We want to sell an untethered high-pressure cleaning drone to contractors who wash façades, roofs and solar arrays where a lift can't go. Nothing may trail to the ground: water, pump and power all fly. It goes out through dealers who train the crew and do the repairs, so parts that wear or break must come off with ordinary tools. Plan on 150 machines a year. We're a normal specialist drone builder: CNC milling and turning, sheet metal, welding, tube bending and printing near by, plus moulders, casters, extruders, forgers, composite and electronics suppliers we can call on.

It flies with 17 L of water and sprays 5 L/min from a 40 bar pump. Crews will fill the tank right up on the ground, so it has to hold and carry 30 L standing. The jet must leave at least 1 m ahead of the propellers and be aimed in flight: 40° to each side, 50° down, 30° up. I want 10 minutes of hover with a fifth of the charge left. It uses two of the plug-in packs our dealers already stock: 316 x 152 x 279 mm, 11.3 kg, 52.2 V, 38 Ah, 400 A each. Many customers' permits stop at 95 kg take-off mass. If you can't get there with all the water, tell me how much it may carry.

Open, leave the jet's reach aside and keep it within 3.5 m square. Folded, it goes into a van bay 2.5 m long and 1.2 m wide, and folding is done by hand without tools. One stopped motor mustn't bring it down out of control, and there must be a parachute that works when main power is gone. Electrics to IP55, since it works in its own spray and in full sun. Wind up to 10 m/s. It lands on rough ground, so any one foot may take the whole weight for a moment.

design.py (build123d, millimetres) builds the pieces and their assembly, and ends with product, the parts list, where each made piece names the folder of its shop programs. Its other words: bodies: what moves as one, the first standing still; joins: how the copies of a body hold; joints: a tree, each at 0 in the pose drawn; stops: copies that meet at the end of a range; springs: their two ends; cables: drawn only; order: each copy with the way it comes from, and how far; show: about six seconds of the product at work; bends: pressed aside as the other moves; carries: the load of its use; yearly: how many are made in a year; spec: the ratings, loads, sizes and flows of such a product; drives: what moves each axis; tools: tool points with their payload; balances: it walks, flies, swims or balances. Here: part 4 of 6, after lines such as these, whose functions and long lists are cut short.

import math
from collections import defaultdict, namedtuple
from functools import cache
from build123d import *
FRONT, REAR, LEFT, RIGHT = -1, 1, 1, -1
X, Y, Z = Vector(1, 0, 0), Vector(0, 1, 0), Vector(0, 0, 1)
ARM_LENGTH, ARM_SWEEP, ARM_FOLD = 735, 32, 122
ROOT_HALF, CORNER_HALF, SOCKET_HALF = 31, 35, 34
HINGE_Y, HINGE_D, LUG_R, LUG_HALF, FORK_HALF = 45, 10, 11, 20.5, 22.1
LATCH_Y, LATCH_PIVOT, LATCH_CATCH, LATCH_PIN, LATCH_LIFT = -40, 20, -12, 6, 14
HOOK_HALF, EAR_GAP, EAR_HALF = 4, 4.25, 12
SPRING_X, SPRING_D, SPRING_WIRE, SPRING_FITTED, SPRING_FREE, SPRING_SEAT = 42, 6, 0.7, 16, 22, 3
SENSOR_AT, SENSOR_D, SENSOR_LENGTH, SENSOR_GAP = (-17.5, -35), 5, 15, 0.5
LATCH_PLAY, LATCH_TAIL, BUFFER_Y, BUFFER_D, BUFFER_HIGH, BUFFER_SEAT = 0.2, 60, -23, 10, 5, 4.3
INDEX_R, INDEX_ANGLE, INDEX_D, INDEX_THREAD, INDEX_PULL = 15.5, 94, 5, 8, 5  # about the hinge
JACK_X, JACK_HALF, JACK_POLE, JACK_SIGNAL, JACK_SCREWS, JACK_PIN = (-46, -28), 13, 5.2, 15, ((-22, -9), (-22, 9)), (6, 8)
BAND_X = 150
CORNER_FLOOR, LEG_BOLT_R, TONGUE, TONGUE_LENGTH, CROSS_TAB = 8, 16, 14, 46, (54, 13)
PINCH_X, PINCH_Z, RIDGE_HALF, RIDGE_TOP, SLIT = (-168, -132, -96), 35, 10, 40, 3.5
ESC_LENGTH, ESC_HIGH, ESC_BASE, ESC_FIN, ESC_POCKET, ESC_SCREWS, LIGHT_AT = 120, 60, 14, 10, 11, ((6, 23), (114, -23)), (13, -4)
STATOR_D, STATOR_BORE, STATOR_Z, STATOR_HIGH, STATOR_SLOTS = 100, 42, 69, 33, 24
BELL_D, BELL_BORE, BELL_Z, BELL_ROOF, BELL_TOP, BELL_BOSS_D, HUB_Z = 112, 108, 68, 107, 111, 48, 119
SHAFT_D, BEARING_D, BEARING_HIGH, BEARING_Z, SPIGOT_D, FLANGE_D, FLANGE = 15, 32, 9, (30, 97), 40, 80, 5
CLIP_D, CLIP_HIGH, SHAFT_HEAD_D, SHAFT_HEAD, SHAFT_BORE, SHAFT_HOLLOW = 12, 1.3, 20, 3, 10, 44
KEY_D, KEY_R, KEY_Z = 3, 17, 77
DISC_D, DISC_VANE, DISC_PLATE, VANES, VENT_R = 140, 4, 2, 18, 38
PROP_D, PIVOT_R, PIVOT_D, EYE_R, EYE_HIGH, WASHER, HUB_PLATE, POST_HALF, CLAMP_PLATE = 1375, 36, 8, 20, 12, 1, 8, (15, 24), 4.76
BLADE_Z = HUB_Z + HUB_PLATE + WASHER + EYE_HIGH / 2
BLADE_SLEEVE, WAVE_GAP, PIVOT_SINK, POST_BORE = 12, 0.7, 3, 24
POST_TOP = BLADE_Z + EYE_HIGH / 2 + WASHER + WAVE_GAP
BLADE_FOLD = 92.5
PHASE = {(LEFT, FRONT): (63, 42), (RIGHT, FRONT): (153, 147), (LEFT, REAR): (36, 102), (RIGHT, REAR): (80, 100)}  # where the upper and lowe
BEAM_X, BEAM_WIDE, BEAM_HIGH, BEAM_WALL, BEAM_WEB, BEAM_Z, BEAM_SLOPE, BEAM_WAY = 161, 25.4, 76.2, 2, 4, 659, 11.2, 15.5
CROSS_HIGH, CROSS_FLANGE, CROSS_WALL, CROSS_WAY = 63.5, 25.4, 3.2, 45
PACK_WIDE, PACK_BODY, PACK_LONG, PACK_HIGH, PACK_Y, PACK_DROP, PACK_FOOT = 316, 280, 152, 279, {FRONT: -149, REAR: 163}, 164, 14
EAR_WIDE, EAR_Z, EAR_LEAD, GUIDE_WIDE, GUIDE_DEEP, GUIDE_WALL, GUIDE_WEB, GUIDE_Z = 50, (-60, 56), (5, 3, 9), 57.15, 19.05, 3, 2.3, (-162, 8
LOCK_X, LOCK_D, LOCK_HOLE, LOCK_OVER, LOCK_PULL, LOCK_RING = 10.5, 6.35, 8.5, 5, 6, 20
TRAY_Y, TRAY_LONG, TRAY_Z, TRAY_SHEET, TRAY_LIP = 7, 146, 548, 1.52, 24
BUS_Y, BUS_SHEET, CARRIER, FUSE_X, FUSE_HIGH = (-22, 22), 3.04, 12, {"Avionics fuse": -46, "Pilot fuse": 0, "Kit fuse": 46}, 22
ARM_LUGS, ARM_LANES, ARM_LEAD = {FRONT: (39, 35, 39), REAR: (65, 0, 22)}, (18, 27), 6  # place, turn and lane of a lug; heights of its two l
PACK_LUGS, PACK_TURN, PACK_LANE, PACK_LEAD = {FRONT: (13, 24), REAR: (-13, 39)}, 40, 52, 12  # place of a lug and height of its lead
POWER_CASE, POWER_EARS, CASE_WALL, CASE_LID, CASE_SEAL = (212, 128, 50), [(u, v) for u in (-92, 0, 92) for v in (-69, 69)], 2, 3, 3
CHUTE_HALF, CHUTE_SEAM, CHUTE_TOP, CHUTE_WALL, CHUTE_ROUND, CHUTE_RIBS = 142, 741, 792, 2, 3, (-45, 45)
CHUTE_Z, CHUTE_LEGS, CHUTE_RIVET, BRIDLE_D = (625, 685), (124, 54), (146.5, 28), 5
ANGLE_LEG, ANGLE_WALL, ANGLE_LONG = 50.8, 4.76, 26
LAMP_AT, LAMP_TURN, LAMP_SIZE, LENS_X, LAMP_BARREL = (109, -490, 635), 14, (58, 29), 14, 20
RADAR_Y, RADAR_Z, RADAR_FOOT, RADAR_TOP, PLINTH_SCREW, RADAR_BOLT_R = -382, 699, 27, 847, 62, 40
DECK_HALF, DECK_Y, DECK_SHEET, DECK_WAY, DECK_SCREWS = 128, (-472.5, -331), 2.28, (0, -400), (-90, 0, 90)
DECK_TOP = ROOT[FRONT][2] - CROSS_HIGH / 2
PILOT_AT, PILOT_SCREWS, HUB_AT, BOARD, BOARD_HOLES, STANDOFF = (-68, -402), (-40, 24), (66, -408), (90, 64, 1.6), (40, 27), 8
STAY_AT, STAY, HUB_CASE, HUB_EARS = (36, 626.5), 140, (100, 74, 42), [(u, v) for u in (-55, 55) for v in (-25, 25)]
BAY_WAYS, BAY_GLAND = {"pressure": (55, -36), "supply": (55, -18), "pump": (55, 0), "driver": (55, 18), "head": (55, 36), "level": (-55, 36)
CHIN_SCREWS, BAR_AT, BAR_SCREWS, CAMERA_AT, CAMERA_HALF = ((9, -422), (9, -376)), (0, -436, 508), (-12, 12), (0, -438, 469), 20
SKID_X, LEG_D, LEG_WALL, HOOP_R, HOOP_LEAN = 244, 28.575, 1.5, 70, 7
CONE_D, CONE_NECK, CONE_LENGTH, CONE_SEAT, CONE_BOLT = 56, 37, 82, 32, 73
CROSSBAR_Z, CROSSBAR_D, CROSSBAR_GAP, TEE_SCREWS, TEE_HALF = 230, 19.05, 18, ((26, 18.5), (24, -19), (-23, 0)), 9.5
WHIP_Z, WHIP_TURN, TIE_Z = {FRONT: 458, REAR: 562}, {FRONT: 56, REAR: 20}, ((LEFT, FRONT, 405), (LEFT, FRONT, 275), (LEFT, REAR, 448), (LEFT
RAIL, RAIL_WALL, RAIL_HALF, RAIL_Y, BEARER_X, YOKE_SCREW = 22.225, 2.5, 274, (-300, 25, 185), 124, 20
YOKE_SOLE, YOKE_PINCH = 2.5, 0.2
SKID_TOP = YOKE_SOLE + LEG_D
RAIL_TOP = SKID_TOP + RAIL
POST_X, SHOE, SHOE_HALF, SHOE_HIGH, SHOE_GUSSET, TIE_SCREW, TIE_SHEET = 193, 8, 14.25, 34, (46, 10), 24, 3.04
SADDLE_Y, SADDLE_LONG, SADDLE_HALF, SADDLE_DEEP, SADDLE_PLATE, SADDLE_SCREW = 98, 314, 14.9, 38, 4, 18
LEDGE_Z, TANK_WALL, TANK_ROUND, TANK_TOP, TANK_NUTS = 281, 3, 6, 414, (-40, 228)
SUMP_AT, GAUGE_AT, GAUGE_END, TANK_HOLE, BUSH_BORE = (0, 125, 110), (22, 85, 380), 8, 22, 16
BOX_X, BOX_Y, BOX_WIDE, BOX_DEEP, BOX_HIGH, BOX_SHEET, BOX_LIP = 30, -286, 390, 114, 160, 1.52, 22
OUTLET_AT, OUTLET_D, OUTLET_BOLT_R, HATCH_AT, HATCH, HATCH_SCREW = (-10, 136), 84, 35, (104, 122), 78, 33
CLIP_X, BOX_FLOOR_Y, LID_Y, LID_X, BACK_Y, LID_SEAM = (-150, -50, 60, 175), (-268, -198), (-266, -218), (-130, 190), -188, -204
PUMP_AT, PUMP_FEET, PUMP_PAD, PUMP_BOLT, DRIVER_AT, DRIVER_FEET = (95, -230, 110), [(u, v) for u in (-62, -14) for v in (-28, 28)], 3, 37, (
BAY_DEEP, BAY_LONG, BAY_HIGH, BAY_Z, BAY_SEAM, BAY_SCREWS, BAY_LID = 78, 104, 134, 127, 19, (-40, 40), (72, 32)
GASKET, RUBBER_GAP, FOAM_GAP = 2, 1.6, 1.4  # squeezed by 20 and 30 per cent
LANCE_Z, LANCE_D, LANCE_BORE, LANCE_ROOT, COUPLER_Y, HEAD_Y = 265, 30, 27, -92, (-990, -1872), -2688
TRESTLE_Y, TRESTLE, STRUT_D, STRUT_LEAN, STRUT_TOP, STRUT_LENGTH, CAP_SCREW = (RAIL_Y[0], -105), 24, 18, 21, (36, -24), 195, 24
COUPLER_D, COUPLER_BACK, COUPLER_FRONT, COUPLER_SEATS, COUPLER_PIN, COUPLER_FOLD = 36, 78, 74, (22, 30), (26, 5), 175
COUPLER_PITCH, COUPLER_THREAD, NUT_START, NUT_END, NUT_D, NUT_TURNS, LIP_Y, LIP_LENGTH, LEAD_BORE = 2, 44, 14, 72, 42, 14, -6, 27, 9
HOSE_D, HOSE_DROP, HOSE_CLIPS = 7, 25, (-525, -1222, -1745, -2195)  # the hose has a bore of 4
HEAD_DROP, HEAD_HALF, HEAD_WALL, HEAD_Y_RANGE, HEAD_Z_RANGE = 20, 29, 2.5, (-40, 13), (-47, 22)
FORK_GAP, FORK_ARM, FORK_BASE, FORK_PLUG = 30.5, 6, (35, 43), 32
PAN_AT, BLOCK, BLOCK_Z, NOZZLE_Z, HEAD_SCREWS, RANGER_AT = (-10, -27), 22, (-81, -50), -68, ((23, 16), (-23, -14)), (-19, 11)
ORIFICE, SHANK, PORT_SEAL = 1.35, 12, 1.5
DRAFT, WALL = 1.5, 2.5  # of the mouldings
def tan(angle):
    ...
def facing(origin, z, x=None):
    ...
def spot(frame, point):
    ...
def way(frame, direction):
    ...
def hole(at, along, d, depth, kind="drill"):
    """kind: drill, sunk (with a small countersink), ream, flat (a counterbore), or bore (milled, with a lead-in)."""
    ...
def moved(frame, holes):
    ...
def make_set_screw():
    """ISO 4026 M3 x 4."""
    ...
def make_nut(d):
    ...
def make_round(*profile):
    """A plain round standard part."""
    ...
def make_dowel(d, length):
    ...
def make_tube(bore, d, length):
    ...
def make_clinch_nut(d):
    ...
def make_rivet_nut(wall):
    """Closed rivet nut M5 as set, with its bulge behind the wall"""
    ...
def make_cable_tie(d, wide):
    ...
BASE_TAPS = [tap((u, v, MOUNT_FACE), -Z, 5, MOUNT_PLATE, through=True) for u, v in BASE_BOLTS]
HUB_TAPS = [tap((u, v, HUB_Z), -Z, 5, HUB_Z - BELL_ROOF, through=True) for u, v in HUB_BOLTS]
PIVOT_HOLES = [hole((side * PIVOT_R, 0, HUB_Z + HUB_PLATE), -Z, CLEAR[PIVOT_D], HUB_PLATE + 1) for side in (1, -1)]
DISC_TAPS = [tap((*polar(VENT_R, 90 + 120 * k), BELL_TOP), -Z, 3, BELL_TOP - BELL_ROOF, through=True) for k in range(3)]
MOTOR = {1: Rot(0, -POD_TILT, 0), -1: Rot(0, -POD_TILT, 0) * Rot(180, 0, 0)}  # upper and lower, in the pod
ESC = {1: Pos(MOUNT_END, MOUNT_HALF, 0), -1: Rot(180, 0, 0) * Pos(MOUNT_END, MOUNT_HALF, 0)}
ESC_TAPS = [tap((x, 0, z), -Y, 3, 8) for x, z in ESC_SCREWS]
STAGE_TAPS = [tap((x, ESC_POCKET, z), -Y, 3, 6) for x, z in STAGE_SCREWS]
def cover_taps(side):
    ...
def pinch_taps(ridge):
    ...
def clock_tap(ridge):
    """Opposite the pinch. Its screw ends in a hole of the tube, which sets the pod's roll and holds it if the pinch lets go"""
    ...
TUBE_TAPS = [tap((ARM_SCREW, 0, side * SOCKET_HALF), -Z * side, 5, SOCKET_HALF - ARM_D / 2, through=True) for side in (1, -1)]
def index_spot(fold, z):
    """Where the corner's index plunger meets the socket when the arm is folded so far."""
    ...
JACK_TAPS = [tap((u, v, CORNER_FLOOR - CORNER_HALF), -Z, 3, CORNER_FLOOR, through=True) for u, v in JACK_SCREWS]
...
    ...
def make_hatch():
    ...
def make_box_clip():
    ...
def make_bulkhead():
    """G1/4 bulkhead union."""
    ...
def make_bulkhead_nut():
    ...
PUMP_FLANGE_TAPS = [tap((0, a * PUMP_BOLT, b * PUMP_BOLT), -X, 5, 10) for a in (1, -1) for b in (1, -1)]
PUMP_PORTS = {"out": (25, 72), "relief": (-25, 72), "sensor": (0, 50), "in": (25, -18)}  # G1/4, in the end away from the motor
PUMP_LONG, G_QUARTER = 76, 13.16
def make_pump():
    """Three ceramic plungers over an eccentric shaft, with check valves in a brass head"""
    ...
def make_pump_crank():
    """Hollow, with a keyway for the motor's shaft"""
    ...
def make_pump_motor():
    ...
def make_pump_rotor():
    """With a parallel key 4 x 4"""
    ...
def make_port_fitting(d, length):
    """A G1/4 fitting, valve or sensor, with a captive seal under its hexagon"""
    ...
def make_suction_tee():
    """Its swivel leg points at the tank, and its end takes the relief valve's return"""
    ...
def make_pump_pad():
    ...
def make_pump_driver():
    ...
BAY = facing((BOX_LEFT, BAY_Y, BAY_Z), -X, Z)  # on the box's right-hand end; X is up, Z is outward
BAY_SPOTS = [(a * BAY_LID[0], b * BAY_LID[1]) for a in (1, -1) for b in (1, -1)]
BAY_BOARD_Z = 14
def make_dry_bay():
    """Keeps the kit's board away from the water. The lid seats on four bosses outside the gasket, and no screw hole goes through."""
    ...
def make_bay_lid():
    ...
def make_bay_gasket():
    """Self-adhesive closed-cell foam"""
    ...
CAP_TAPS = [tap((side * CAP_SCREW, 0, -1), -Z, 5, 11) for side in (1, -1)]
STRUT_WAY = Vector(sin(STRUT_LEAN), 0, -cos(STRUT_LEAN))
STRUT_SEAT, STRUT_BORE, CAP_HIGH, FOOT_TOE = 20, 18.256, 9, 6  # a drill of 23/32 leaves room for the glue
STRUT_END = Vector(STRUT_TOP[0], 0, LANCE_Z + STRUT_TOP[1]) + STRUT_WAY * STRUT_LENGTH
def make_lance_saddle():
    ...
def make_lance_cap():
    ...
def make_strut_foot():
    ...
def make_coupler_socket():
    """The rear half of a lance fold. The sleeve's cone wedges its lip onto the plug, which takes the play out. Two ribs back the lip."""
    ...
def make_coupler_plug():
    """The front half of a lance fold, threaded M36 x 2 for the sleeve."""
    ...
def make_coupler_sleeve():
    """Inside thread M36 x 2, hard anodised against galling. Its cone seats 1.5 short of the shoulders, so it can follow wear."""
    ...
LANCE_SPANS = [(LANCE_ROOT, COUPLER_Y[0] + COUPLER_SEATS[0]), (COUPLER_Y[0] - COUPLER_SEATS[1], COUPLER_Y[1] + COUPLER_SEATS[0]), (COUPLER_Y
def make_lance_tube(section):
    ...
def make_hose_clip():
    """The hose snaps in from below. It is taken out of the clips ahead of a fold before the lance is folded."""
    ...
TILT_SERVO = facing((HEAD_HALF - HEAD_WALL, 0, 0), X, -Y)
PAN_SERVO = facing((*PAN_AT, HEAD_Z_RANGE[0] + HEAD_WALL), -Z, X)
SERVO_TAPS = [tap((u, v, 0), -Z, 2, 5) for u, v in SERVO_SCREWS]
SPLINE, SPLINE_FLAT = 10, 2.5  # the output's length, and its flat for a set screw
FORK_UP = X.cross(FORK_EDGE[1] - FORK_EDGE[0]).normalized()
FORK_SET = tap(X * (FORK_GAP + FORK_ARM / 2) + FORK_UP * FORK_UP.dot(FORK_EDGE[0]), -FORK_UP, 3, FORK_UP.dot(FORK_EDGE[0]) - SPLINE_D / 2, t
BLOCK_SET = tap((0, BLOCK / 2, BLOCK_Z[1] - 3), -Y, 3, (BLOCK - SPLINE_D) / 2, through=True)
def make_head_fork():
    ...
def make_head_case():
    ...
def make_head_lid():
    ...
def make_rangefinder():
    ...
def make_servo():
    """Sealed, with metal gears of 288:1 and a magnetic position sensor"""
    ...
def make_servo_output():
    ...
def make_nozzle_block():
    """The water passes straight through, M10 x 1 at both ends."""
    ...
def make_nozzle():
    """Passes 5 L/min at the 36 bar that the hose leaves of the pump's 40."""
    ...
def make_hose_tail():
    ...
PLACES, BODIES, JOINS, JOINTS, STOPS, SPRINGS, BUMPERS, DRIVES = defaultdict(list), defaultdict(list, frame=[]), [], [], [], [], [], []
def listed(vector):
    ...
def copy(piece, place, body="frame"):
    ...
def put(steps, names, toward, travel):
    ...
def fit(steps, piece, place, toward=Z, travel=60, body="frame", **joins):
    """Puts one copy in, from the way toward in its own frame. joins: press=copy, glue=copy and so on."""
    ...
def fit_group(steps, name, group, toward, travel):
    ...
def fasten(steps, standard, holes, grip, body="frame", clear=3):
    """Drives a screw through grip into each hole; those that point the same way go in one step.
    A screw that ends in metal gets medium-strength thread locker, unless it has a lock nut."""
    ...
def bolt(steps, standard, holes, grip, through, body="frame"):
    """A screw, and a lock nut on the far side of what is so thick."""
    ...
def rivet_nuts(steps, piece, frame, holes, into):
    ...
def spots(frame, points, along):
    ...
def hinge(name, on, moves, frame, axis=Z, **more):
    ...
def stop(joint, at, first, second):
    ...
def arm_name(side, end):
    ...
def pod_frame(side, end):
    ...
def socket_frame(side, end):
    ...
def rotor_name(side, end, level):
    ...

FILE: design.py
def build_propeller(steps, frame, level, spin, rotor):
    group, plate_top, floor = [], POST_TOP + CLAMP_PLATE, HUB_Z + HUB_PLATE
    hub = fit(group, "Hub", frame, body=rotor)
    pivots = [frame * Rot(0, 0, angle) * Pos(PIVOT_R, 0, 0) for angle in (0, 180)]
    for number, pivot in enumerate(pivots, 1):
        body = f"{rotor} blade {number}"
        fit(group, "Blade sleeve", pivot * Pos(0, 0, floor), body=rotor)
        fit(group, "Friction washer", pivot * Pos(0, 0, floor), body=rotor)
        piece, place = "Left blade" if spin > 0 else "Right blade", pivot * Pos(0, 0, BLADE_Z) * Rot(90 - 90 * level, 0, 0)
        shots = []
        blade = fit(shots, piece, place, body=body, overmould=fit(shots, piece + " spine", place, body=body))
        fit_group(group, body, shots, way(pivot, Z), 60)
        washer = fit(group, "Friction washer", pivot * Pos(0, 0, BLADE_Z + EYE_HIGH / 2), body=rotor)
        fit(group, "Wave washer", pivot * Pos(0, 0, POST_TOP - WAVE_GAP), body=rotor)
        hinge(body, rotor, body, pivot * Pos(0, 0, BLADE_Z), Z * level, range=[-BLADE_FOLD, BLADE_FOLD], holds_by=[washer, blade])
        for angle in (-BLADE_FOLD, BLADE_FOLD):
            stop(body, angle, blade, hub)
    fit(group, "Clamp plate", frame * Pos(0, 0, POST_TOP), body=rotor)
    bolt(group, "ISO7380 M8x35", spots(frame, [(h.at.X, 0, HUB_Z + PIVOT_SINK) for h in PIVOT_HOLES], Z), 0, plate_top - HUB_Z - PIVOT_SINK, rotor)
    fit_group(steps, rotor + " propeller", group, way(frame, Z), 40)
    fasten(steps, "ISO7380 M5x35", moved(frame, HUB_TAPS), plate_top - HUB_Z, rotor)


def build_motor(steps, side, end, level):
    """The base is screwed down while a straight driver reaches its screws; stator and bell follow. For service an open spanner takes the motor off whole."""
    frame, arm, rotor = pod_frame(side, end) * MOTOR[level], arm_name(side, end) + " arm", rotor_name(side, end, level)
    turning, base_group, bell_group = frame * Rot(0, 0, level * PHASE[side, end][level < 0]), [], []
    base = fit(base_group, "Motor base", frame, body=arm)
    for z, toward in zip(BEARING_Z, (-Z, Z)):
        outer, inner = copy("Bearing outer ring", frame * Pos(0, 0, z), arm), copy("Bearing inner ring", frame * Pos(0, 0, z), rotor)
        put(base_group, [outer, inner], way(frame, toward), 20)
        JOINS.append([outer, base, "press"])
        if z == BEARING_Z[0]:
            fit(base_group, "Bearing spacer", frame, travel=75, body=rotor)
    fit(base_group, "Stator key", frame * facing((KEY_R, 0, KEY_Z), X), travel=20, body=arm, press=base)
    fit_group(steps, rotor + " base", base_group, way(frame, Z), 30)
    fasten(steps, "ISO4017 M5x14", moved(frame, BASE_TAPS), FLANGE, arm, clear=60)
    stator = fit(steps, "Stator", frame, body=arm, glue=base)
    fit(steps, "Shim", frame * Pos(0, 0, BEARING_Z[1] + BEARING_HIGH), body=rotor)
    bell = fit(bell_group, "Bell", turning, body=rotor)
    shaft = fit(bell_group, "Motor shaft", turning, travel=110, body=rotor, press=bell)
    magnets = fit(bell_group, "Magnet ring", turning, -Z, 90, rotor, glue=bell)
    fit_group(steps, rotor + " bell", bell_group, way(frame, Z), 100)
    fit(steps, "Shaft clip", frame * Pos(0, 0, BEARING_Z[0] - CLIP_HIGH) * Rot(0, 0, 90), -X, 70, rotor, snap=shaft)
    fit(steps, "Cooling disc", turning, body=rotor)
    fasten(steps, "ISO7380 M3x10", moved(turning, DISC_TAPS), DISC_VANE + DISC_PLATE, rotor)
    build_propeller(steps, turning, level, -hand_of(side, end) * level, rotor)
    hinge(rotor, arm, rotor, frame * Pos(0, 0, STATOR_Z), Z * level)
    # 0.2 N m/A at 55 and 95 A. With 17 L on board it hovers near 1500 rpm and 9 to 10 N m; 2000 rpm take 16 N m, and lift 180 kg in all.
    DRIVES.append({"joint": rotor, "by": [stator, magnets], "rated": 11, "peak": 19, "speed": 12000, "brake": False})


def build_arm(steps, side, end, corner, jack):
    name, frame, pod, group, plugs = arm_name(side, end), socket_frame(side, end), pod_frame(side, end), [], []
    arm, latch, pivot = name + " arm", name + " latch", frame * Pos(LATCH_PIVOT, LATCH_Y, 0)
    socket = fit(group, "Arm socket", frame, body=arm)
    for level in (1, -1):
        fit(group, "Hinge bush", frame * Pos(0, HINGE_Y, level * LUG_HALF) * Rot(90 - 90 * level, 0, 0), travel=40, body=arm, press=socket)
    fit(group, "Fold bush", frame * facing((0, 0, 0), X), -Z, 20, arm, glue=socket)
    BUMPERS.append([fit(group, "Fold buffer", frame * facing((BUFFER_SEAT, BUFFER_Y, 0), X), -Z, 20, arm, glue=socket), corner])
    seat = Vector(SPRING_X, SPRING_SEAT - ROOT_HALF, 0)
    spring = fit(group, "Latch spring", facing(spot(frame, seat), way(frame, -Y)), travel=30, body=arm)
    hook = fit(group, "Latch hook", pivot, -Y, 40, latch)
    fit(group, "Latch pin", pivot * Pos(0, 0, -EAR_HALF), body=arm, press=socket)
    tube = fit(group, "Arm tube", frame, X, 100, arm, glue=socket)
    fasten(group, "ISO7380 M5x12", moved(frame, TUBE_TAPS), 0, arm)
    group.append({"put": [band := copy("Arm band", arm_frame(side, end) * Pos(BAND_X, 0, 0) * Rot(0, 90, 0), arm)], "in_place": "tied"})
    JOINS.append([band, tube, "tie"])
    fit(group, "Front motor mount" if end == FRONT else "Rear motor mount", pod, X, 130, arm, clamp=tube)
    fasten(group, "ISO7380 M5x8", moved(pod, [clock_tap(-end)]), 0, arm)
    fasten(group, "ISO4762 M4x20", moved(pod, pinch_taps(-end)), RIDGE_HALF + SLIT / 2, arm)
    for level in (1, -1):
        build_motor(group, side, end, level)
        place, esc = pod * ESC[level], []
        case = fit(esc, "Controller case", place, body=arm)
        fit(esc, "Power stage", place, -Y, 30, arm, glue=case)
        fasten(esc, "ISO7380 M3x8", moved(place, STAGE_TAPS), ESC_BASE - ESC_POCKET, arm, clear=ESC_FIN)
        fit(esc, "Arm light", place, Y, 20, arm, glue=case)
        fit_group(group, rotor_name(side, end, level) + " controller", esc, way(place, Y), 50)
        fasten(group, "ISO4762 M3x20", moved(place, ESC_TAPS), ESC_BASE, arm)
    for half in (1, -1):
        fit(group, "Left pod cover" if half > 0 else "Right pod cover", pod, Y * half, 90, arm)
        fasten(group, "ISO4762 M4x8", moved(pod, cover_taps(half)), 2.2, arm)
    fit_group(steps, arm, group, way(frame, X), 120)
    axle = arm_frame(side, end) * Pos(0, hand_of(side, end) * HINGE_Y, 0)
    fit(steps, "Hinge pin", axle, travel=90)
    fit(steps, "Lock nut M8", axle * Pos(0, 0, -CORNER_HALF) * Rot(180, 0, 0), travel=20)
    catch = fit(steps, "Latch pin", arm_frame(side, end) * Pos(LATCH_CATCH, hand_of(side, end) * LATCH_Y, -EAR_HALF), press=corner)
    lock, index = name + " fold lock", facing(spot(frame, index_spot(0, -hand_of(side, end) * CORNER_HALF)), way(axle, -Z), way(axle, X))
    pair = [copy("Index body", index), copy("Index pin", index, lock)]
    put(steps, pair, way(index, Z), 30)
    JOINTS.append({"name": lock, "type": "slide", "on": "frame", "moves": lock, "at": listed(index.position), "axis": listed(way(index, Z)), "range": [0, INDEX_PULL], "holds_by": pair})
    for piece, y, z in [("Power plug", y, z) for y, z in JACK_POLES] + [("Signal plug", 0, JACK_SIGNAL)]:
        plug = copy(piece, arm_frame(side, end) * facing((JACK_X[1], y, z), X))
        JOINS.append([plug, jack, "press"])
        plugs.append((z, plug))
    for _, plug in sorted(plugs):
        steps.append({"put": [plug], "path": [listed(way(axle, X) * (JACK_PIN[1] + 0.5)), listed(way(axle, Z) * 60)]})
    hinge(latch, arm, latch, pivot, range=[0, LATCH_LIFT])
    stop(latch, 0, hook, socket)
    stop(latch, LATCH_LIFT, hook, socket)
    SPRINGS.append({"copy": spring, "from": [arm, listed(spot(frame, seat))], "to": [latch, listed(spot(frame, seat - Y * SPRING_FITTED))]})
    hinge(name + " fold", "frame", arm, frame * Pos(0, HINGE_Y, 0), range=[0, ARM_FOLD], holds_by=[hook, catch], after=before_folding(side, end))
    for angle in (0, ARM_FOLD):
        stop(name + " fold", angle, socket, corner)


TRAILING = -75  # a rear arm's blades trail by this much as it swings past the front pod


def before_folding(side, end):
    """The blades are laid together, the index plunger is pulled and the latch is lifted; a front arm waits for the rear arm of its side.
    The lance is folded before the arms, which keeps the weight over the skids."""
    pose = {arm_name(side, end) + " latch": LATCH_LIFT, arm_name(side, end) + " fold lock": INDEX_PULL}
    for which in (FRONT, REAR):
        for level in (1, -1):
            rotor = rotor_name(side, which, level)
            pose[rotor] = (hand_of(side, which) * TRAILING * (which == end == REAR) - 90 - PHASE[side, which][level < 0] + 180) % 360 - 180
            pose[rotor + " blade 1"], pose[rotor + " blade 2"] = 84, -84
    if end == FRONT:
        pose |= {arm_name(side, REAR) + " latch": LATCH_LIFT, arm_name(side, REAR) + " fold lock": INDEX_PULL, arm_name(side, REAR) + " fold": ARM_FOLD}
    return pose


def lug_frame(x, y, angle):
    """On a bus bar, with X along the lug's barrel, which is turned outward by the angle."""
    return BUS * Pos(x, y, CARRIER + BUS_SHEET) * Rot(0, 0, math.copysign(angle, y))


def arm_lug(side, end, y):
    x, angle, _ = ARM_LUGS[end]
    return lug_frame(side * x, y, angle if side == LEFT else 180 - angle)


def close_case(steps, name, frame, size, ears):
    group, top = [], size[2] + FOAM_GAP
    lid = fit(group, name + " lid", frame * Pos(0, 0, top))
    fit(group, name + " gasket", frame * Pos(0, 0, top - GASKET), -Z, 20, glue=lid)
    fit_group(steps, name.lower() + " cover", group, Z, 40)
    fasten(steps, "TAPPING 2.9x9.5", spots(frame, [(u, v, top) for u, v in ears], -Z), CASE_LID)


def build_tray(steps):
    group, tub, top = [], [], BUS * Pos(0, 0, CARRIER)
    tray = fit(group, "Centre tray", TRAY)
    fit(group, "Grommet 16", TRAY * Pos(TRAY_DRAIN, 0, 0), travel=20, snap=tray)
    case = fit(tub, "Power case", TRAY_FLOOR)
    for side, piece in ((LEFT, "Left power seal"), (RIGHT, "Right power seal")):
        fit(tub, piece, TRAY_FLOOR * wall_frame(POWER_CASE, X * side), travel=20, glue=case)
    fit_group(group, "power tub", tub, Z, 160)
    fit(group, "Bus carrier", BUS, travel=160)
    fasten(group, "ISO7380 M4x12", moved(BUS, CARRIER_TAPS), TRAY_SHEET + CASE_WALL)
    for y, pole in zip(BUS_Y, ("plus", "minus")):
        nuts = []
        bar = fit(nuts, "Bus bar", top * Pos(0, y, 0) * Rot(0, 0, 180 * (y > 0)))
        for x, d in BUS_TERMINALS.items():
            fit(nuts, f"Clinch nut M{d}", top * facing((x, y, 0), -Z), travel=20, press=bar)
        fit_group(group, pole + " bar", nuts, Z, 150)
    fasten(group, "ISO7380 M3x10", moved(BUS, BUS_TAPS), BUS_SHEET)
    for piece, x in FUSE_X.items():
        fit(group, piece, top * Pos(x, 0, 0), travel=150)
    fasten(group, "ISO7380 M3x10", moved(BUS, FUSE_TAPS), 4)
    for y in BUS_Y:
        for end in (FRONT, REAR):
            fit(group, "Pack lug", lug_frame(PACK_LUGS[end][0], y, PACK_TURN), travel=150)
            for side in (LEFT, RIGHT):
                fit(group, "Cable lug", arm_lug(side, end, y), travel=150)
    for d, standard in ((5, "ISO4762 M5x8"), (6, "ISO4762 M6x12")):
        fasten(group, standard, moved(BUS, BUS_WELLS[d]), BUS_SHEET + LUGS[d][1])
    close_case(group, "Power", TRAY_FLOOR, POWER_CASE, POWER_EARS)
    fit_group(steps, "power tray", group, -Z, 200)
    for side in (LEFT, RIGHT):
        for h in tray_ways(side):
            fit(steps, "Beam grommet", facing(h.at + h.along * BEAM_WEB, -h.along), travel=12, snap=tray)
        for end in (FRONT, REAR):
            angle, frame = [], bracket_frame(side, end)
            fit(angle, "Clinch nut M5", frame * facing(BRACKET_NUT.at, Y), travel=20, press=fit(angle, "Parachute bracket", frame))
            fit_group(steps, arm_name(side, end) + " bracket", angle, Z, 120)
        fasten(steps, "ISO7380 M4x12", tray_taps(side), TRAY_SHEET + ANGLE_WALL, clear=70)
    place = Pos(0, TRAY_Y, 0)
    case = fit(steps, "Parachute case", place, travel=220)
    fasten(steps, "ISO7380 M5x10", spots(place * Pos(0, 0, CHUTE_Z[1]), CHUTE_FEET, -Z), CHUTE_WALL)
    fit(steps, "Parachute", place, travel=130)
    fit(steps, "Parachute lid", place)
    for u, v in CHUTE_RIVETS:
        fit(steps, "Snap rivet", place * Pos(u, v, CHUTE_SEAM + WALL), snap=case)


def build_deck(steps):
    group, chin, tub, board = [], [], [], Pos(*HUB_AT, DECK_TOP - DECK_SHEET)
    deck = fit(group, "Nose deck", DECK)
    places = [board * Pos(u, v, 0) for u, v in BOARD_SPOTS] + [facing(h.at + h.along * (WALL + STANDOFF), -h.along) for h in EAR_HOLES + PANEL_HOLES]
    for place in places:
        fit(group, "Standoff", place, -Z, 20, press=deck)
    fit(group, "Deck grommet", DECK * Pos(*DECK_WAY, 0), travel=20, snap=deck)
    fit(group, "Flight controller", Location(), travel=90)
    fasten(group, "ISO4762 M4x8", PILOT_TAPS, DECK_SHEET)
    gimbal, rotor, nuts = copy("Gimbal", Pos(CAMERA_AT)), copy("Gimbal rotor", Pos(CAMERA_AT), "camera"), []
    put(chin, [gimbal, rotor], -Z, 50)
    fit(chin, "Camera", facing(CAMERA_AT, -Y), travel=40, body="camera", glue=rotor)
    for side, piece in ((LEFT, "Left camera cheek"), (RIGHT, "Right camera cheek")):
        plate = []
        cheek = fit(plate, piece, CHEEK[side])
        for h in spots(DECK * Pos(0, 0, -DECK_SHEET), [(side * u, v) for u, v in CHIN_SCREWS], -Z):
            fit(plate, "Clinch nut M4", facing(h.at, -Z), travel=20, press=cheek)
            nuts.append(h)
        fit_group(chin, piece.lower(), plate, X * side, 50)
    fasten(chin, "ISO7380 M3x6", moved(Pos(CAMERA_AT), GIMBAL_TAPS), DECK_SHEET)
    fit(chin, "Stereo bar", Location(), -Y)
    fasten(chin, "ISO7380 M3x6", BAR_TAPS, DECK_SHEET)
    hinge("camera tilt", "frame", "camera", Pos(CAMERA_AT), X, range=[0, 90])
    DRIVES.append({"joint": "camera tilt", "by": [gimbal, rotor], "rated": 0.02, "peak": 0.05, "speed": 100, "brake": False})
    fit_group(group, "camera unit", chin, -Z, 60)
    fasten(group, "ISO7380 M4x8", nuts, 2 * DECK_SHEET)
    case = fit(tub, "Hub case", HUB_FLOOR)
    fit(tub, "Hub seal", HUB_FLOOR * wall_frame(HUB_CASE, Y), travel=20, glue=case)
    fit_group(group, "hub tub", tub, Z, 90)
    JOINS.append([case, deck, "glue"])
    fit(group, "Thermal pad", HUB_FLOOR, travel=90, glue=deck)
    fit(group, "Hub board", board * Pos(0, 0, STANDOFF), travel=90)
    fasten(group, "ISO7380 M3x6", spots(board, [(u, v, STANDOFF) for u, v in BOARD_SPOTS], -Z), BOARD[2])
    close_case(group, "Hub", HUB_FLOOR, HUB_CASE, HUB_EARS)
    stays = [hole((side * STAY_AT[0], DECK_Y[0] + DECK_SHEET, STAY_AT[1]), Y, 5, 1) for side in (LEFT, RIGHT)]
    for h in stays:
        fit(group, "Spacer", facing(h.at, h.along), travel=150)
    fasten(group, "ISO7380 M5x12", stays, DECK_SHEET)
    fit_group(steps, "avionics", group, -Y, 150)
    fasten(steps, "ISO4762 M4x10", moved(cross_frame(FRONT), DECK_NUTS), DECK_SHEET)
    fasten(steps, "ISO7380 M5x12", moved(cross_frame(FRONT), STAY_HOLES), 0)


def plunger_frame(side, end):
    return facing((side * (BEAM_X - LOCK_X), PACK_Y[end] - end * GUIDE_WIDE / 2, guide_frame(side, end).position.Z + LOCK_Z), Y * -end, Z)


def build_airframe(steps):
    group, corners = [], {}

    def corner(side, end, toward):
        piece = arm_name(side, end).capitalize() + " corner"
        corners[side, end] = name = copy(piece, arm_frame(side, end))
        put(group, [name], toward, 120)
        fit(group, "Lock sensor", socket_frame(side, end) * facing((*SENSOR_AT, 0), -Y), travel=30, glue=name)
        fit(group, "Fold bush", arm_frame(side, end) * facing((0, 0, 0), -X), -Z, 20, glue=name)

    def screw(side, end, which, member):
        """The lap is bonded with epoxy, so it can't slip: full thrust asks 6.5 MPa of it. The screws clamp it and keep it from peeling"""
        taps, grip = (corner_plan(end).beam_taps, BEAM_WEB) if which == "beam" else (corner_plan(end).cross_taps, CROSS_WALL)
        fasten(group, "ISO7380 M8x16", corner_holes(side, end, taps), grip)
        JOINS.append([member, corners[side, end], "glue"])

    def cross_member(end, nuts):
        place, member = cross_frame(end), []
        name = fit(member, "Front cross member" if end == FRONT else "Rear cross member", place)
        for h in nuts:
            fit(member, "Clinch nut M4", place * Pos(h.at + Z * CROSS_WALL), travel=20, press=name)
        for h in CROSS_WAYS:
            fit(member, "Cross grommet", place * facing(h.at, -Y), travel=20, snap=name)
        fit_group(group, name.lower(), member, way(place, -Y), 60)
        return name

    front = cross_member(FRONT, DECK_NUTS)
    for side in (LEFT, RIGHT):
        corner(side, FRONT, Y)
        screw(side, FRONT, "cross", front)
        beam = fit(group, "Left beam" if side == LEFT else "Right beam", beam_frame(side), X * side, 120)
        screw(side, FRONT, "beam", beam)
        corner(side, REAR, way(corner_frame(side, REAR), -Y))
        screw(side, REAR, "beam", beam)
    rear = cross_member(REAR, TAIL_NUTS)
    for side in (LEFT, RIGHT):
        screw(side, REAR, "cross", rear)
        for end in (FRONT, REAR):
            place, guide = guide_frame(side, end), []
            channel, lock = fit(guide, "Pack guide", place), plunger_frame(side, end)
            pair, name = [copy("Plunger body", lock)], arm_name(side, end) + " pack lock"
            pair.append(copy("Plunger pin", lock, name))
            put(guide, pair, way(lock, Z), 20)
            JOINS.append([pair[0], channel, "press"])
            JOINTS.append({"name": name, "type": "slide", "on": "frame", "moves": name, "at": listed(lock.position), "axis": listed(way(lock, Z)),
                           "range": [0, LOCK_PULL], "holds_by": pair})
            fit(guide, "Pack socket" if side == LEFT else "Pack rest", place, X)
            fasten(guide, "ISO4762 M4x10" if side == LEFT else "TAPPING 4.2x13", moved(place, PLUG_TAPS), GUIDE_WEB)
            if side == RIGHT:
                bolt(guide, "ISO4762 M5x10", moved(place, [PEG_HOLE]), 0, GUIDE_WEB)
            fit_group(group, arm_name(side, end) + " guide", guide, way(place, X), 60)
            fasten(group, "ISO7380 M4x6", moved(place, GUIDE_TAPS), GUIDE_WEB)
    build_tray(group)
    for end in (FRONT, REAR):
        fit(group, "Radio module" if end == FRONT else "Parachute trigger", cross_frame(end), -Y)
        fasten(group, "ISO7380 M3x8", moved(cross_frame(end), RADIO_TAPS), 3)
    fit(group, "Tail radar", cross_frame(REAR), -Z)
    fasten(group, "ISO4762 M4x12", moved(cross_frame(REAR), TAIL_NUTS), 6)
    build_deck(group)
    fit_group(steps, "airframe", group, Z, 300)
    roots = {}
    for (side, end), name in corners.items():
        fasten(steps, "ISO4762 M6x20", corner_holes(side, end, corner_plan(end).leg_taps), CORNER_FLOOR)
        roots[side, end] = name, fit(steps, "Arm jack", arm_frame(side, end), travel=80)
        fasten(steps, "ISO4762 M3x8", moved(arm_frame(side, end), JACK_TAPS), 3)
    return roots


def build_shell(steps):
    group, radar, middle = [], [], Pos(0, RADAR_Y, 0)
    shell = fit(group, "Nose shell", SHELL_LEAN.inverse())
    for side in (LEFT, RIGHT):
        lamp = fit(group, "Lamp", LAMP[side], -Y, 40, glue=shell)
        for u in (-LENS_X, LENS_X):
            fit(group, "Lens", LAMP[side] * facing((u, 0, 0), -Y), travel=20, glue=lamp)
    for h in PORT_HOLES:
        fit(group, "Port plug", facing(h.at, -h.along), travel=20, snap=shell)
    fit(radar, "Radar plinth", Location())
    put(radar, [copy(piece, middle * Pos(0, 0, RADAR_Z)) for piece in ("Radar foot", "Radome")], Z, 40)
    fasten(radar, "ISO4762 M4x8", moved(middle * Pos(0, 0, RADAR_Z), RADAR_TAPS), WALL)
    fit_group(group, "radar", radar, Z, 60)
    bolt(group, "ISO4762 M4x12", PLINTH_HOLES, WALL, WALL)
    fit_group(steps, "nose", group, -Y, 340)
    fasten(steps, "ISO4762 M3x8", PANEL_HOLES + EAR_HOLES, 0, clear=14)


def build_masts(steps):
    for side in (LEFT, RIGHT):
        place, mast = rtk_frame(side), []
        fit(mast, "Antenna foot", place)
        fit(mast, "Satellite antenna", place * RTK_SEAT)
        fit(mast, "Antenna nut", place * RTK_SEAT, -Z, 30)
        fit_group(steps, ("left" if side == LEFT else "right") + " mast", mast, way(place, Z), 60)
        fasten(steps, "ISO4762 M4x12", moved(place, rtk_screws()), 4)


def build_cradle(steps):
    front = fit(steps, "Front rail", RAIL_FRAME[0])
    bearers = [fit(steps, "Bearer", Pos(side * BEARER_X, BEARER_Y, RAIL_TOP - RAIL / 2), Y, weld=front) for side in (LEFT, RIGHT)]
    rails = [front, fit(steps, "Post rail", RAIL_FRAME[1], Y)]
    JOINS.extend([bearer, rails[1], "weld"] for bearer in bearers)
    rivet_nuts(steps, "Rail nut", RAIL_FRAME[0], RAIL_NUTS, front)
    for side, bearer in zip((LEFT, RIGHT), bearers):
        rivet_nuts(steps, "Rail nut", Pos(side * BEARER_X, BEARER_Y, RAIL_TOP - RAIL / 2), BEARER_NUTS, bearer)
    post_frame = lambda side, y: Pos(side * POST_X, y, RAIL_TOP) * Rot(0, 0, 90 - 90 * side)
    for y in RAIL_Y[1:]:
        for side in (LEFT, RIGHT):
            post, place = [], post_frame(side, y)
            fit(post, "Post shoe", place)
            fit(post, "Post", place * Pos(0, 0, SHOE))
            fit_group(steps, f"post {len(PLACES['Post'])}", post, -X * side if y == RAIL_Y[2] else Z, 60)
            if y == RAIL_Y[1]:
                fasten(steps, "ISO4762 M6x10", moved(place, [SHOE_TAP]), RAIL_WALL, clear=RAIL)
                fit(steps, "Tie plate", facing((side * (POST_X + SHOE_HALF), POSTS_Y, RAIL_TOP + TIE_SCREW), X * side, Y))
            fasten(steps, "ISO7380 M5x35", moved(place, [TIE_TAP]), TIE_SHEET + SHOE_HALF + SHOE_SOCKET / 2)
    rails.append(fit(steps, "Post rail", RAIL_FRAME[2], -Z))
    for side in (LEFT, RIGHT):
        fasten(steps, "ISO4762 M6x10", moved(post_frame(side, RAIL_Y[2]), [SHOE_TAP]), RAIL_WALL, clear=RAIL)
        fit(steps, "Tank saddle", Pos(side * POST_X, 0, 0))
        wall = SADDLE_HALF - RAIL / 2 - (SADDLE_SCREW - 4) * tan(0.6)
        bolt(steps, "ISO7380 M4x35", [h for y in RAIL_Y[1:] for h in moved(post_frame(side, y) * Pos(0, 0, SHOE), [POST_HOLE])], wall, RAIL + wall)
        for rail, frame in zip(rails, RAIL_FRAME):
            fit(steps, "Rail plug", frame * facing(X * side * RAIL_HALF, X * side, Y), travel=20, press=rail)
    return rails

def build_pump_box(steps):
    group, bay, outlet, pump = [], [], [], []
    box = fit(group, "Pump box", BOX)
    nuts = [((x, BOX_Y + BOX_SHEET, z), Y) for x, z in OUTLET_SPOTS + HATCH_SPOTS + [(x, CLIP_Z) for x in CLIP_X]]
    lips = [(BOX_X + side * LID_SCREW_X, y, BOX_TOP) for side in (LEFT, RIGHT) for y in (*LID_Y, BACK_Y)]
    heels = [(x, BOX_BACK, HEEL_Z) for x in LID_X]
    for at, inward in nuts + [(Vector(p) - Z * BOX_SHEET, -Z) for p in lips] + [(Vector(p) - Y * BOX_SHEET, -Y) for p in heels]:
        fit(group, "Clinch nut M4", facing(at, inward), travel=20, press=box)
        if Vector(at).Z == CLIP_Z:
            group[-1] = {"put": group[-1]["put"], "path": [listed(Y * 20), listed(Z * 40), listed(Y * 110)]}
    tub = fit(bay, "Dry bay", BAY)
    for u, v in BAY_WAYS.values():
        fit(bay, "Bay grommet", BAY * Pos(u, v, 0), travel=20, snap=tub)
    fit(bay, "Kit board", BAY * Pos(0, 0, BAY_BOARD_Z))
    fasten(bay, "TAPPING 2.9x9.5", spots(BAY, [(u, v, BAY_BOARD_Z) for u, v in BOARD_SPOTS], -Z), BOARD[2])
    cover = []
    lid = fit(cover, "Bay lid", BAY)
    fit(cover, "Bay gasket", BAY * Pos(0, 0, BAY_SEAM - GASKET), -Z, 20, glue=lid)
    fit_group(bay, "bay cover", cover, -X, 60)
    fasten(bay, "TAPPING 2.9x9.5", spots(BAY, [(u, v, BAY_SEAM) for u, v in BAY_SPOTS], -Z), WALL)
    fit_group(group, "dry bay", bay, -X, 60)
    fasten(group, "TAPPING 4.2x9.5", spots(BAY, [(0, v, 0) for v in BAY_SCREWS], Z), BOX_SHEET)
    group[-1] = {"put": group[-1]["put"], "path": [listed(X * 50), listed(Z * 160)]}
    fit_group(steps, "box", group, Z, 200)
    for x in CLIP_X:
        fit(steps, "Box clip", Pos(x, BOX_Y, RAIL_TOP), -Y)
    feet = [(side * BEARER_X, y) for side in (LEFT, RIGHT) for y in BOX_FLOOR_Y] + [(x, BOX_Y - CLIP_SCREW) for x in CLIP_X]
    fasten(steps, "ISO7380 M5x12", spots(Pos(0, 0, RAIL_TOP), feet, -Z), BOX_SHEET)
    fasten(steps, "ISO7380 M4x8", [hole((x, BOX_Y, CLIP_Z), Y, 4, 1) for x in CLIP_X], BOX_SHEET)
    place, axle = Pos(PUMP_AT), facing(PUMP_AT, X, Y)
    crank = copy("Pump crank", axle, "pump shaft")
    put(pump, [copy("Pump", place), crank], Z, 60)
    case, rotor = copy("Pump motor", axle), copy("Pump rotor", axle, "pump shaft")
    put(pump, [case, rotor], X, 60)
    JOINS.append([rotor, crank, "press"])
    fasten(pump, "ISO4762 M5x16", moved(place, PUMP_FLANGE_TAPS), 8)
    for port, piece in (("out", "Pressure fitting"), ("relief", "Relief valve"), ("sensor", "Pressure sensor"), ("in", "Suction fitting")):
        fit(pump, piece, place * facing((-PUMP_LONG, *PUMP_PORTS[port]), -X, Y), travel=30)
    fit(steps, "Pump pad", Pos(*PUMP_AT[:2], FLOOR_Z), travel=180)
    fit_group(steps, "pump unit", pump, Z, 200)
    fasten(steps, "ISO7380 M5x12", PUMP_TAPS, BOX_SHEET + PUMP_PAD)
    fit(steps, "Pump driver", Location(), travel=180)
    fasten(steps, "ISO7380 M4x8", DRIVER_TAPS, BOX_SHEET)
    hinge("pump", "frame", "pump shaft", axle)
    DRIVES.append({"joint": "pump", "by": [case, rotor], "rated": 2.4, "peak": 4, "speed": 18000, "brake": False})  # 750 W at 3000 rpm
    face = facing((OUTLET_AT[0], BOX_Y, OUTLET_AT[1]), -Y, X)
    fit(outlet, "Outlet plate", face)
    fit(outlet, "Bulkhead union", face * Pos(0, 0, BOX_SHEET), travel=40)
    fit(outlet, "Bulkhead nut", face * Pos(0, 0, BOX_SHEET), -Z, 30)
    fit_group(steps, "outlet", outlet, -Y, 50)
    fit(steps, "Hatch", facing((HATCH_AT[0], BOX_Y, HATCH_AT[1]), -Y, X))
    fasten(steps, "ISO7380 M4x8", [hole((x, BOX_Y, z), Y, 4, 1) for x, z in OUTLET_SPOTS + HATCH_SPOTS], BOX_SHEET)
    fit(steps, "Hose elbow", face * Pos(0, 0, BOX_SHEET), -Z, 130)
    wall = []
    back = fit(wall, "Box back", LID)
    for (x, z), d in BACK_GLANDS.items():
        fit(wall, f"Grommet {d}", facing((x, BOX_BACK, z), Y), travel=20, snap=back)
    for x, y in TOP_GLANDS:
        fit(wall, "Grommet 16", Pos(x, y, BOX_TOP), travel=20, snap=back)
    fit_group(steps, "back wall", wall, (0, 0.7071, 0.7071), 120)
    fit(steps, "Box lid", LID, -Z)
    fasten(steps, "ISO7380 M4x8", [hole(p, -Z, 4, 1) for p in lips] + [hole(p, -Y, 4, 1) for p in heels], BOX_SHEET)


def coupler_frame(section):
    """X is forward and Y toward the pin. The outer coupler is turned over, so that the lance folds in a Z."""
    return Pos(0, COUPLER_Y[section], LANCE_Z) * Rot(0, 0, -90) * Rot(180 * section, 0, 0)


def along_lance(y):
    return facing((0, y, LANCE_Z), -Y, X)


HEAD = Pos(0, HEAD_Y, LANCE_Z - HEAD_DROP)
LANCE_FOLDS = (163, COUPLER_FOLD)  # the inner fold ends at the front leg's tee


def build_lance(steps):
    saddles = []
    for y in TRESTLE_Y:
        group, centre = [], Pos(0, y, LANCE_Z)
        saddles.append(fit(group, "Lance saddle", centre))
        for side in (LEFT, RIGHT):
            half = Pos(0, y, 0) * Rot(0, 0, 90 - 90 * side)
            strut = fit(group, "Strut", half * facing(STRUT_END, -STRUT_WAY), -Z, 40, glue=saddles[-1])
            fit(group, "Strut foot", half * Pos(0, 0, RAIL_TOP), STRUT_WAY, 40, glue=strut)
        fit_group(steps, f"trestle {len(saddles)}", group, Z, 260)
        fasten(steps, "ISO4762 M5x16", [hole((side * BEARER_X, y, RAIL_TOP), -Z, 5, 1) for side in (LEFT, RIGHT)], FOOT_TOE)
    body = "frame"
    for section, (start, end) in enumerate(LANCE_SPANS):
        piece = ("Root", "Middle", "Tip")[section] + " lance tube"
        tube = fit(steps, piece, along_lance(start), Y, 60) if section == 0 else fit(steps, piece, along_lance(start), Z, 70, body, glue=plug)
        if section == 0:
            for y, saddle in zip(TRESTLE_Y, saddles):
                fit(steps, "Lance cap", Pos(0, y, LANCE_Z), clamp=tube)
                JOINS.append([saddle, tube, "clamp"])
                standard = "ISO4762" if y == TRESTLE_Y[0] else "ISO4017"  # under the tank only an open spanner reaches them
                fasten(steps, standard + " M5x20", moved(Pos(0, y, LANCE_Z), CAP_TAPS), CAP_HIGH + 1)
        for y in HOSE_CLIPS:
            if end < y < start:
                fit(steps, "Hose clip", along_lance(y), travel=y - end + 20, body=body, glue=tube)
        if section == len(COUPLER_Y):
            return tube, body
        frame, name, following = coupler_frame(section), ("inner", "outer")[section], ("middle lance", "tip lance")[section]
        socket = fit(steps, "Coupler socket", frame, X, 80, body, glue=tube)
        fit(steps, "Lead bush", frame * facing((0, 0, 0), -X), -Z, 60, body, glue=socket)
        half = []
        plug = fit(half, "Coupler plug", frame, body=following)
        fit(half, "Lead bush", frame * facing((0, 0, 0), X), -Z, 40, following, glue=plug)
        fit_group(steps, name + " plug", half, way(frame, X), 60)
        fit(steps, "Coupler pin", frame * Pos(0, COUPLER_PIN[0], -13), body=body, press=socket)
        sleeve = fit(steps, "Coupler sleeve", along_lance(COUPLER_Y[section]), travel=80, body=name + " sleeve")
        JOINTS.append({"name": name + " sleeve", "type": "screw", "on": following, "moves": name + " sleeve", "at": listed(frame.position), "axis": listed(-Y),
                       "pitch": COUPLER_PITCH, "range": [0, 360 * NUT_TURNS], "comes_out": True})
        stop(name + " sleeve", 0, sleeve, socket)
        after = {name + " sleeve": 360 * (LIP_LENGTH - NUT_START + 3) / COUPLER_PITCH}
        hinge(name + " lance fold", body, following, frame * Pos(0, COUPLER_PIN[0], 0), range=[0, LANCE_FOLDS[section]], holds_by=[sleeve, socket], after=after)
        stop(name + " lance fold", 0, plug, socket)
        stop(name + " lance fold", LANCE_FOLDS[section], *((plug, socket) if section else ("Middle lance tube-1", "Tee front-1")))
        body = following


def build_head(steps, tube, lance):
    fork = fit(steps, "Head fork", HEAD, -Y, 60, lance, glue=tube)
    fit(steps, "Head case", HEAD, -Y, 80, "head")
    fit(steps, "Head pin", HEAD * facing(X * (-FORK_GAP - FORK_ARM), X), -Z, 30, lance, press=fork)
    outputs = {}
    to_fork = Rot(0, 0, Z.get_angle(FORK_UP))  # the tilt output's flat faces the fork's slanted top
    for name, frame, clocked, body, limits in (("nozzle pan", PAN_SERVO, Location(), "nozzle", [-45, 45]), ("nozzle tilt", TILT_SERVO, to_fork, lance, [-35, 60])):
        place = HEAD * frame
        case, outputs[name] = copy("Servo", place, "head"), copy("Servo output", place * clocked, body)
        steps.append({"put": [case, outputs[name]], "path": [listed(way(place, Z) * -(SPLINE + 0.2)), listed(Y * -70)]})
        fasten(steps, "ISO4762 M2x6", moved(place, SERVO_TAPS), HEAD_WALL, "head")
        hinge(name, *(("head", body) if frame is PAN_SERVO else (body, "head")), place, -Z if frame is PAN_SERVO else Z, range=limits)
        DRIVES.append({"joint": name, "by": [case, outputs[name]], "rated": 1, "peak": 2, "speed": 400, "brake": False})  # the jet's recoil asks 0.5 N m of the tilt
    set_screw = lambda place, body: fit(steps, "Set screw", place * facing(-Y * (SPLINE_FLAT + 4), -Y), travel=14, body=body)
    set_screw(HEAD * TILT_SERVO * to_fork * Pos(0, 0, FORK_SET.at.X - TILT_SERVO.position.X), lance)
    group, jet, place = [], [], HEAD * Pos(*PAN_AT, 0)
    lid = fit(group, "Head lid", HEAD, body="head")
    fit(group, "Rangefinder", HEAD, Y, 30, "head", glue=lid)
    fit_group(steps, "head front", group, -Y, 50)
    fasten(steps, "TAPPING 2.2x9.5", spots(HEAD, [(x, HEAD_Y_RANGE[0], z) for x, z in HEAD_SCREWS], Y), 1.5, "head")
    fit(jet, "Nozzle block", place, body="nozzle")
    for piece, toward in (("Nozzle", -Y), ("Hose tail", Y)):
        port = place * facing(Z * NOZZLE_Z + toward * BLOCK / 2, toward, X)
        fit(jet, "Port seal", port, travel=20, body="nozzle")
        fit(jet, piece, port * Pos(0, 0, PORT_SEAL), travel=20, body="nozzle")
    fit_group(steps, "jet", jet, -Z, 30)
    set_screw(HEAD * PAN_SERVO * Pos(0, 0, PAN_SERVO.position.Z - BLOCK_SET.at.Z), "nozzle")


def build_tank(steps):
    group = []
    tank = fit(group, "Tank", Location())
    nuts = [hole((side * POST_X, y, LEDGE_Z), Z, 5, 1) for side in (LEFT, RIGHT) for y in TANK_NUTS]
    rivet_nuts(group, "Tank nut", Location(), nuts, tank)
    fit(group, "Filler neck", FILLER, weld=tank)
    fit(group, "Cap gasket", FILLER * Pos(0, 0, NECK_THREAD[1] + RUBBER_GAP - GASKET))
    fit(group, "Filler cap", FILLER * Pos(0, 0, RUBBER_GAP))
    for piece, point, out, travel in (("Strainer", SUMP_AT, -Z, 60), ("Level sensor", GAUGE_AT, Z, 300)):
        bush = fit(group, "Tank bush", facing(Vector(point) - out * TANK_WALL, out), travel=20, snap=tank)
        fit(group, piece, Pos(point), out, travel, snap=bush)
    fit_group(steps, "water tank", group, Z, 260)
    fasten(steps, "ISO4762 M5x16", nuts, SADDLE_PLATE)


def whip_frame(side, end):
    return leg_frame(side, end, WHIP_Z[end]) * Rot(0, 0, 90 - 90 * side + side * end * WHIP_TURN[end])


def build_gear(steps):
    hoops = {}
    for side in (LEFT, RIGHT):
        group = []
        hoops[side] = hoop = fit(group, "Skid hoop", hoop_frame(side))
        for end in (FRONT, REAR):
            leg = leg_frame(side, end)
            fit(group, "Leg antenna", whip_frame(side, end), travel=150, clamp=hoop)
            fit(group, arm_name(side, end).capitalize() + " leg socket", leg, travel=80)
            bolt(group, "ISO7380 M5x45", spots(leg, [(side * CONE_NECK / 2, 0, -CONE_BOLT)], -X * side), 0, CONE_NECK)
        for end, z in ((end, z) for which, end, z in TIE_Z if which == side):
            group.append({"put": [tie := copy("Leg tie", leg_frame(side, end, z))], "in_place": "tied"})
            JOINS.append([tie, hoop, "tie"])
        steps.append({"group": f"hoop {len(hoops)}", "steps": group})
        steps.append({"put": [f"@hoop {len(hoops)}"], "from": listed(X * side), "travel": 200})
        for y in RAIL_Y:
            place = Pos(side * SKID_X, y, SKID_TOP)
            fit(steps, "Skid yoke", place, -Z, 50, clamp=hoop)
            fasten(steps, "ISO4762 M5x14", moved(place, YOKE_TAPS), RAIL_WALL + YOKE_PINCH, clear=RAIL)
    for end in (FRONT, REAR):
        frames = {side: tee_frame(side, end) for side in (LEFT, RIGHT)}
        for side, frame in frames.items():
            back = fit(steps, "Tee back", frame, -Y, 40, clamp=hoops[side])
            if side == LEFT:
                bar = copy("Front crossbar" if end == FRONT else "Rear crossbar", facing((0, frame.position.Y, CROSSBAR_Z), X))
                put(steps, [bar], way(frame, Y), 30)
            JOINS.extend([half, bar, "clamp"] for half in (back, fit(steps, "Tee front", frame, Y, 40, clamp=hoops[side])))
            fasten(steps, "TAPPING 4.2x19", spots(frame, [(x, TEE_HALF, z) for x, z in TEE_SCREWS], -Y), 0, clear=21)


def build():
    """The order of assembly: the kit on its cradle, the legs round it, the airframe on top, then arms and packs."""
    steps = []
    build_cradle(steps)
    build_pump_box(steps)
    build_head(steps, *build_lance(steps))
    build_tank(steps)
    build_gear(steps)
    roots = build_airframe(steps)
    build_shell(steps)
    for (side, end), (corner, jack) in roots.items():
        build_arm(steps, side, end, corner, jack)
    build_masts(steps)
    for end in (FRONT, REAR):
        level = guide_frame(LEFT, end).position.Z
        fit(steps, "Battery pack", Pos(0, PACK_Y[end], level), travel=360)
        steps[-1]["aside"] = {BODIES[arm_name(side, end) + " pack lock"][0]: listed(Y * -end * LOCK_PULL) for side in (LEFT, RIGHT)}
    return steps


ORDER = build()

if __name__ == "__main__":
    assembly = Compound(children=[
        PLACES["Front rail"][0] * make_rail(True),  # Front rail-1
        *[place * make_bearer() for place in PLACES["Bearer"]],  # Bearer
        *[place * make_rail(False) for place in PLACES["Post rail"]],  # Post rail
        *[place * make_rivet_nut(RAIL_WALL) for place in PLACES["Rail nut"]],  # Rail nut
        *[place * make_post_shoe() for place in PLACES["Post shoe"]],  # Post shoe
        *[place * make_post() for place in PLACES["Post"]],  # Post
        *[place * make_tie_plate() for place in PLACES["Tie plate"]],  # Tie plate
        *[place * make_tank_saddle() for place in PLACES["Tank saddle"]],  # Tank saddle
        *[place * make_nut(4) for place in PLACES["Lock nut M4"]],  # Lock nut M4
        *[place * make_rail_plug() for place in PLACES["Rail plug"]],  # Rail plug
        PLACES["Pump box"][0] * make_pump_box(),  # Pump box-1
        *[place * make_clinch_nut(4) for place in PLACES["Clinch nut M4"]],  # Clinch nut M4
        PLACES["Dry bay"][0] * make_dry_bay(),  # Dry bay-1
        *[place * make_grommet(BAY_GLAND, WALL) for place in PLACES["Bay grommet"]],  # Bay grommet
        PLACES["Kit board"][0] * make_kit_board(),  # Kit board-1
        PLACES["Bay lid"][0] * make_bay_lid(),  # Bay lid-1
        PLACES["Bay gasket"][0] * make_bay_gasket(),  # Bay gasket-1
        *[place * make_box_clip() for place in PLACES["Box clip"]],  # Box clip
        PLACES["Pump crank"][0] * make_pump_crank(),  # Pump crank-1
        PLACES["Pump"][0] * make_pump(),  # Pump-1
        PLACES["Pump motor"][0] * make_pump_motor(),  # Pump motor-1
        PLACES["Pump rotor"][0] * make_pump_rotor(),  # Pump rotor-1
        PLACES["Pressure fitting"][0] * make_port_fitting(10, 24),  # Pressure fitting-1
        PLACES["Relief valve"][0] * make_port_fitting(18, 46),  # Relief valve-1
        PLACES["Pressure sensor"][0] * make_port_fitting(18, 40),  # Pressure sensor-1
        PLACES["Suction fitting"][0] * make_suction_tee(),  # Suction fitting-1
        PLACES["Pump pad"][0] * make_pump_pad(),  # Pump pad-1
        PLACES["Pump driver"][0] * make_pump_driver(),  # Pump driver-1
        PLACES["Outlet plate"][0] * make_outlet_plate(),  # Outlet plate-1
        PLACES["Bulkhead union"][0] * make_bulkhead(),  # Bulkhead union-1
        PLACES["Bulkhead nut"][0] * make_bulkhead_nut(),  # Bulkhead nut-1
        PLACES["Hatch"][0] * make_hatch(),  # Hatch-1
        PLACES["Box lid"][0] * make_box_lid(),  # Box lid-1
        *[place * make_grommet(16) for place in PLACES["Grommet 16"]],  # Grommet 16
        PLACES["Grommet 24"][0] * make_grommet(24),  # Grommet 24-1
        *[place * make_lance_saddle() for place in PLACES["Lance saddle"]],  # Lance saddle
        *[place * make_tube(STRUT_D - 3, STRUT_D, STRUT_LENGTH) for place in PLACES["Strut"]],  # Strut
        *[place * make_strut_foot() for place in PLACES["Strut foot"]],  # Strut foot
        PLACES["Root lance tube"][0] * make_lance_tube(0),  # Root lance tube-1
        *[place * make_lance_cap() for place in PLACES["Lance cap"]],  # Lance cap
        *[place * make_hose_clip() for place in PLACES["Hose clip"]],  # Hose clip
        *[place * make_coupler_socket() for place in PLACES["Coupler socket"]],  # Coupler socket
        *[place * make_tube(LEAD_BORE - 2.4, LEAD_BORE - 0.1, COUPLER_SEATS[0]) for place in PLACES["Lead bush"]],  # Lead bush
        *[place * make_coupler_plug() for place in PLACES["Coupler plug"]],  # Coupler plug
        *[place * make_dowel(COUPLER_PIN[1], 26) for place in PLACES["Coupler pin"]],  # Coupler pin
        *[place * make_coupler_sleeve() for place in PLACES["Coupler sleeve"]],  # Coupler sleeve
        PLACES["Middle lance tube"][0] * make_lance_tube(1),  # Middle lance tube-1
        PLACES["Tip lance tube"][0] * make_lance_tube(2),  # Tip lance tube-1
        PLACES["Head fork"][0] * make_head_fork(),  # Head fork-1
        PLACES["Head case"][0] * make_head_case(),  # Head case-1
        PLACES["Head pin"][0] * make_dowel(4, 16),  # Head pin-1
        *[place * make_servo() for place in PLACES["Servo"]],  # Servo
        *[place * make_servo_output() for place in PLACES["Servo output"]],  # Servo output
        *[place * make_set_screw() for place in PLACES["Set screw"]],  # Set screw
        PLACES["Head lid"][0] * make_head_lid(),  # Head lid-1
        PLACES["Rangefinder"][0] * make_rangefinder(),  # Rangefinder-1
        PLACES["Nozzle block"][0] * make_nozzle_block(),  # Nozzle block-1
        *[place * make_tube(10.1, 16, PORT_SEAL) for place in PLACES["Port seal"]],  # Port seal
        PLACES["Nozzle"][0] * make_nozzle(),  # Nozzle-1
        PLACES["Hose tail"][0] * make_hose_tail(),  # Hose tail-1
        PLACES["Tank"][0] * make_tank(),  # Tank-1
        *[place * make_rivet_nut(TANK_WALL) for place in PLACES["Tank nut"]],  # Tank nut
        PLACES["Filler neck"][0] * make_filler_neck(),  # Filler neck-1
        PLACES["Cap gasket"][0] * make_cap_gasket(),  # Cap gasket-1
        PLACES["Filler cap"][0] * make_filler_cap(),  # Filler cap-1
        *[place * make_grommet(TANK_HOLE, TANK_WALL, BUSH_BORE) for place in PLACES["Tank bush"]],  # Tank bush
        PLACES["Strainer"][0] * make_strainer(),  # Strainer-1
        PLACES["Level sensor"][0] * make_level_sensor(),  # Level sensor-1
        *[place * make_skid_hoop() for place in PLACES["Skid hoop"]],  # Skid hoop
        *[place * make_leg_antenna() for place in PLACES["Leg antenna"]],  # Leg antenna
        PLACES["Front left leg socket"][0] * make_leg_socket(LEFT, FRONT),  # Front left leg socket-1
        *[place * make_nut(5) for place in PLACES["Lock nut M5"]],  # Lock nut M5
        PLACES["Rear left leg socket"][0] * make_leg_socket(LEFT, REAR),  # Rear left leg socket-1
        *[place * make_cable_tie(LEG_D, 4) for place in PLACES["Leg tie"]],  # Leg tie
        *[place * make_skid_yoke() for place in PLACES["Skid yoke"]],  # Skid yoke
        PLACES["Front right leg socket"][0] * make_leg_socket(RIGHT, FRONT),  # Front right leg socket-1
        PLACES["Rear right leg socket"][0] * make_leg_socket(RIGHT, REAR),  # Rear right leg socket-1
        *[place * make_tee(-1) for place in PLACES["Tee back"]],  # Tee back
        PLACES["Front crossbar"][0] * make_crossbar(FRONT),  # Front crossbar-1
        *[place * make_tee(1) for place in PLACES["Tee front"]],  # Tee front
        PLACES["Rear crossbar"][0] * make_crossbar(REAR),  # Rear crossbar-1
        PLACES["Front cross member"][0] * make_cross_member(FRONT),  # Front cross member-1
        *[place * make_grommet(22, CROSS_WALL) for place in PLACES["Cross grommet"]],  # Cross grommet
        PLACES["Front left corner"][0] * make_corner(FRONT, hand_of(LEFT, FRONT)),  # Front left corner-1
        *[place * make_round((0, -SENSOR_LENGTH), (SENSOR_D, -SENSOR_LENGTH), (SENSOR_D, 0), (0, 0)) for place in PLACES["Lock sensor"]],  # Lock sensor
        PLACES["Left beam"][0] * make_side_beam(LEFT),  # Left beam-1
        PLACES["Rear left corner"][0] * make_corner(REAR, hand_of(LEFT, REAR)),  # Rear left corner-1
        PLACES["Front right corner"][0] * make_corner(FRONT, hand_of(RIGHT, FRONT)),  # Front right corner-1
        PLACES["Right beam"][0] * make_side_beam(RIGHT),  # Right beam-1
        PLACES["Rear right corner"][0] * make_corner(REAR, hand_of(RIGHT, REAR)),  # Rear right corner-1
        PLACES["Rear cross member"][0] * make_cross_member(REAR),  # Rear cross member-1
        *[place * make_pack_guide() for place in PLACES["Pack guide"]],  # Pack guide
        *[place * make_plunger_body() for place in PLACES["Plunger body"]],  # Plunger body
        *[place * make_plunger_pin() for place in PLACES["Plunger pin"]],  # Plunger pin
        *[place * make_pack_socket() for place in PLACES["Pack socket"]],  # Pack socket
        *[place * make_pack_rest() for place in PLACES["Pack rest"]],  # Pack rest
        PLACES["Centre tray"][0] * make_centre_tray(),  # Centre tray-1
        PLACES["Bus carrier"][0] * make_bus_carrier(),  # Bus carrier-1
        *[place * make_bus_bar() for place in PLACES["Bus bar"]],  # Bus bar
        *[place * make_clinch_nut(5) for place in PLACES["Clinch nut M5"]],  # Clinch nut M5
        *[place * make_cable_lug(5) for place in PLACES["Cable lug"]],  # Cable lug
        *[place * make_spacer() for place in PLACES["Spacer"]],  # Spacer
        PLACES["Avionics fuse"][0] * make_fuse(),  # Avionics fuse-1
        PLACES["Kit fuse"][0] * make_fuse(),  # Kit fuse-1
        *[place * make_grommet(25, BEAM_WEB + TRAY_SHEET) for place in PLACES["Beam grommet"]],  # Beam grommet
        PLACES["Parachute case"][0] * make_chute_case(),  # Parachute case-1
        PLACES["Parachute"][0] * make_parachute(),  # Parachute-1
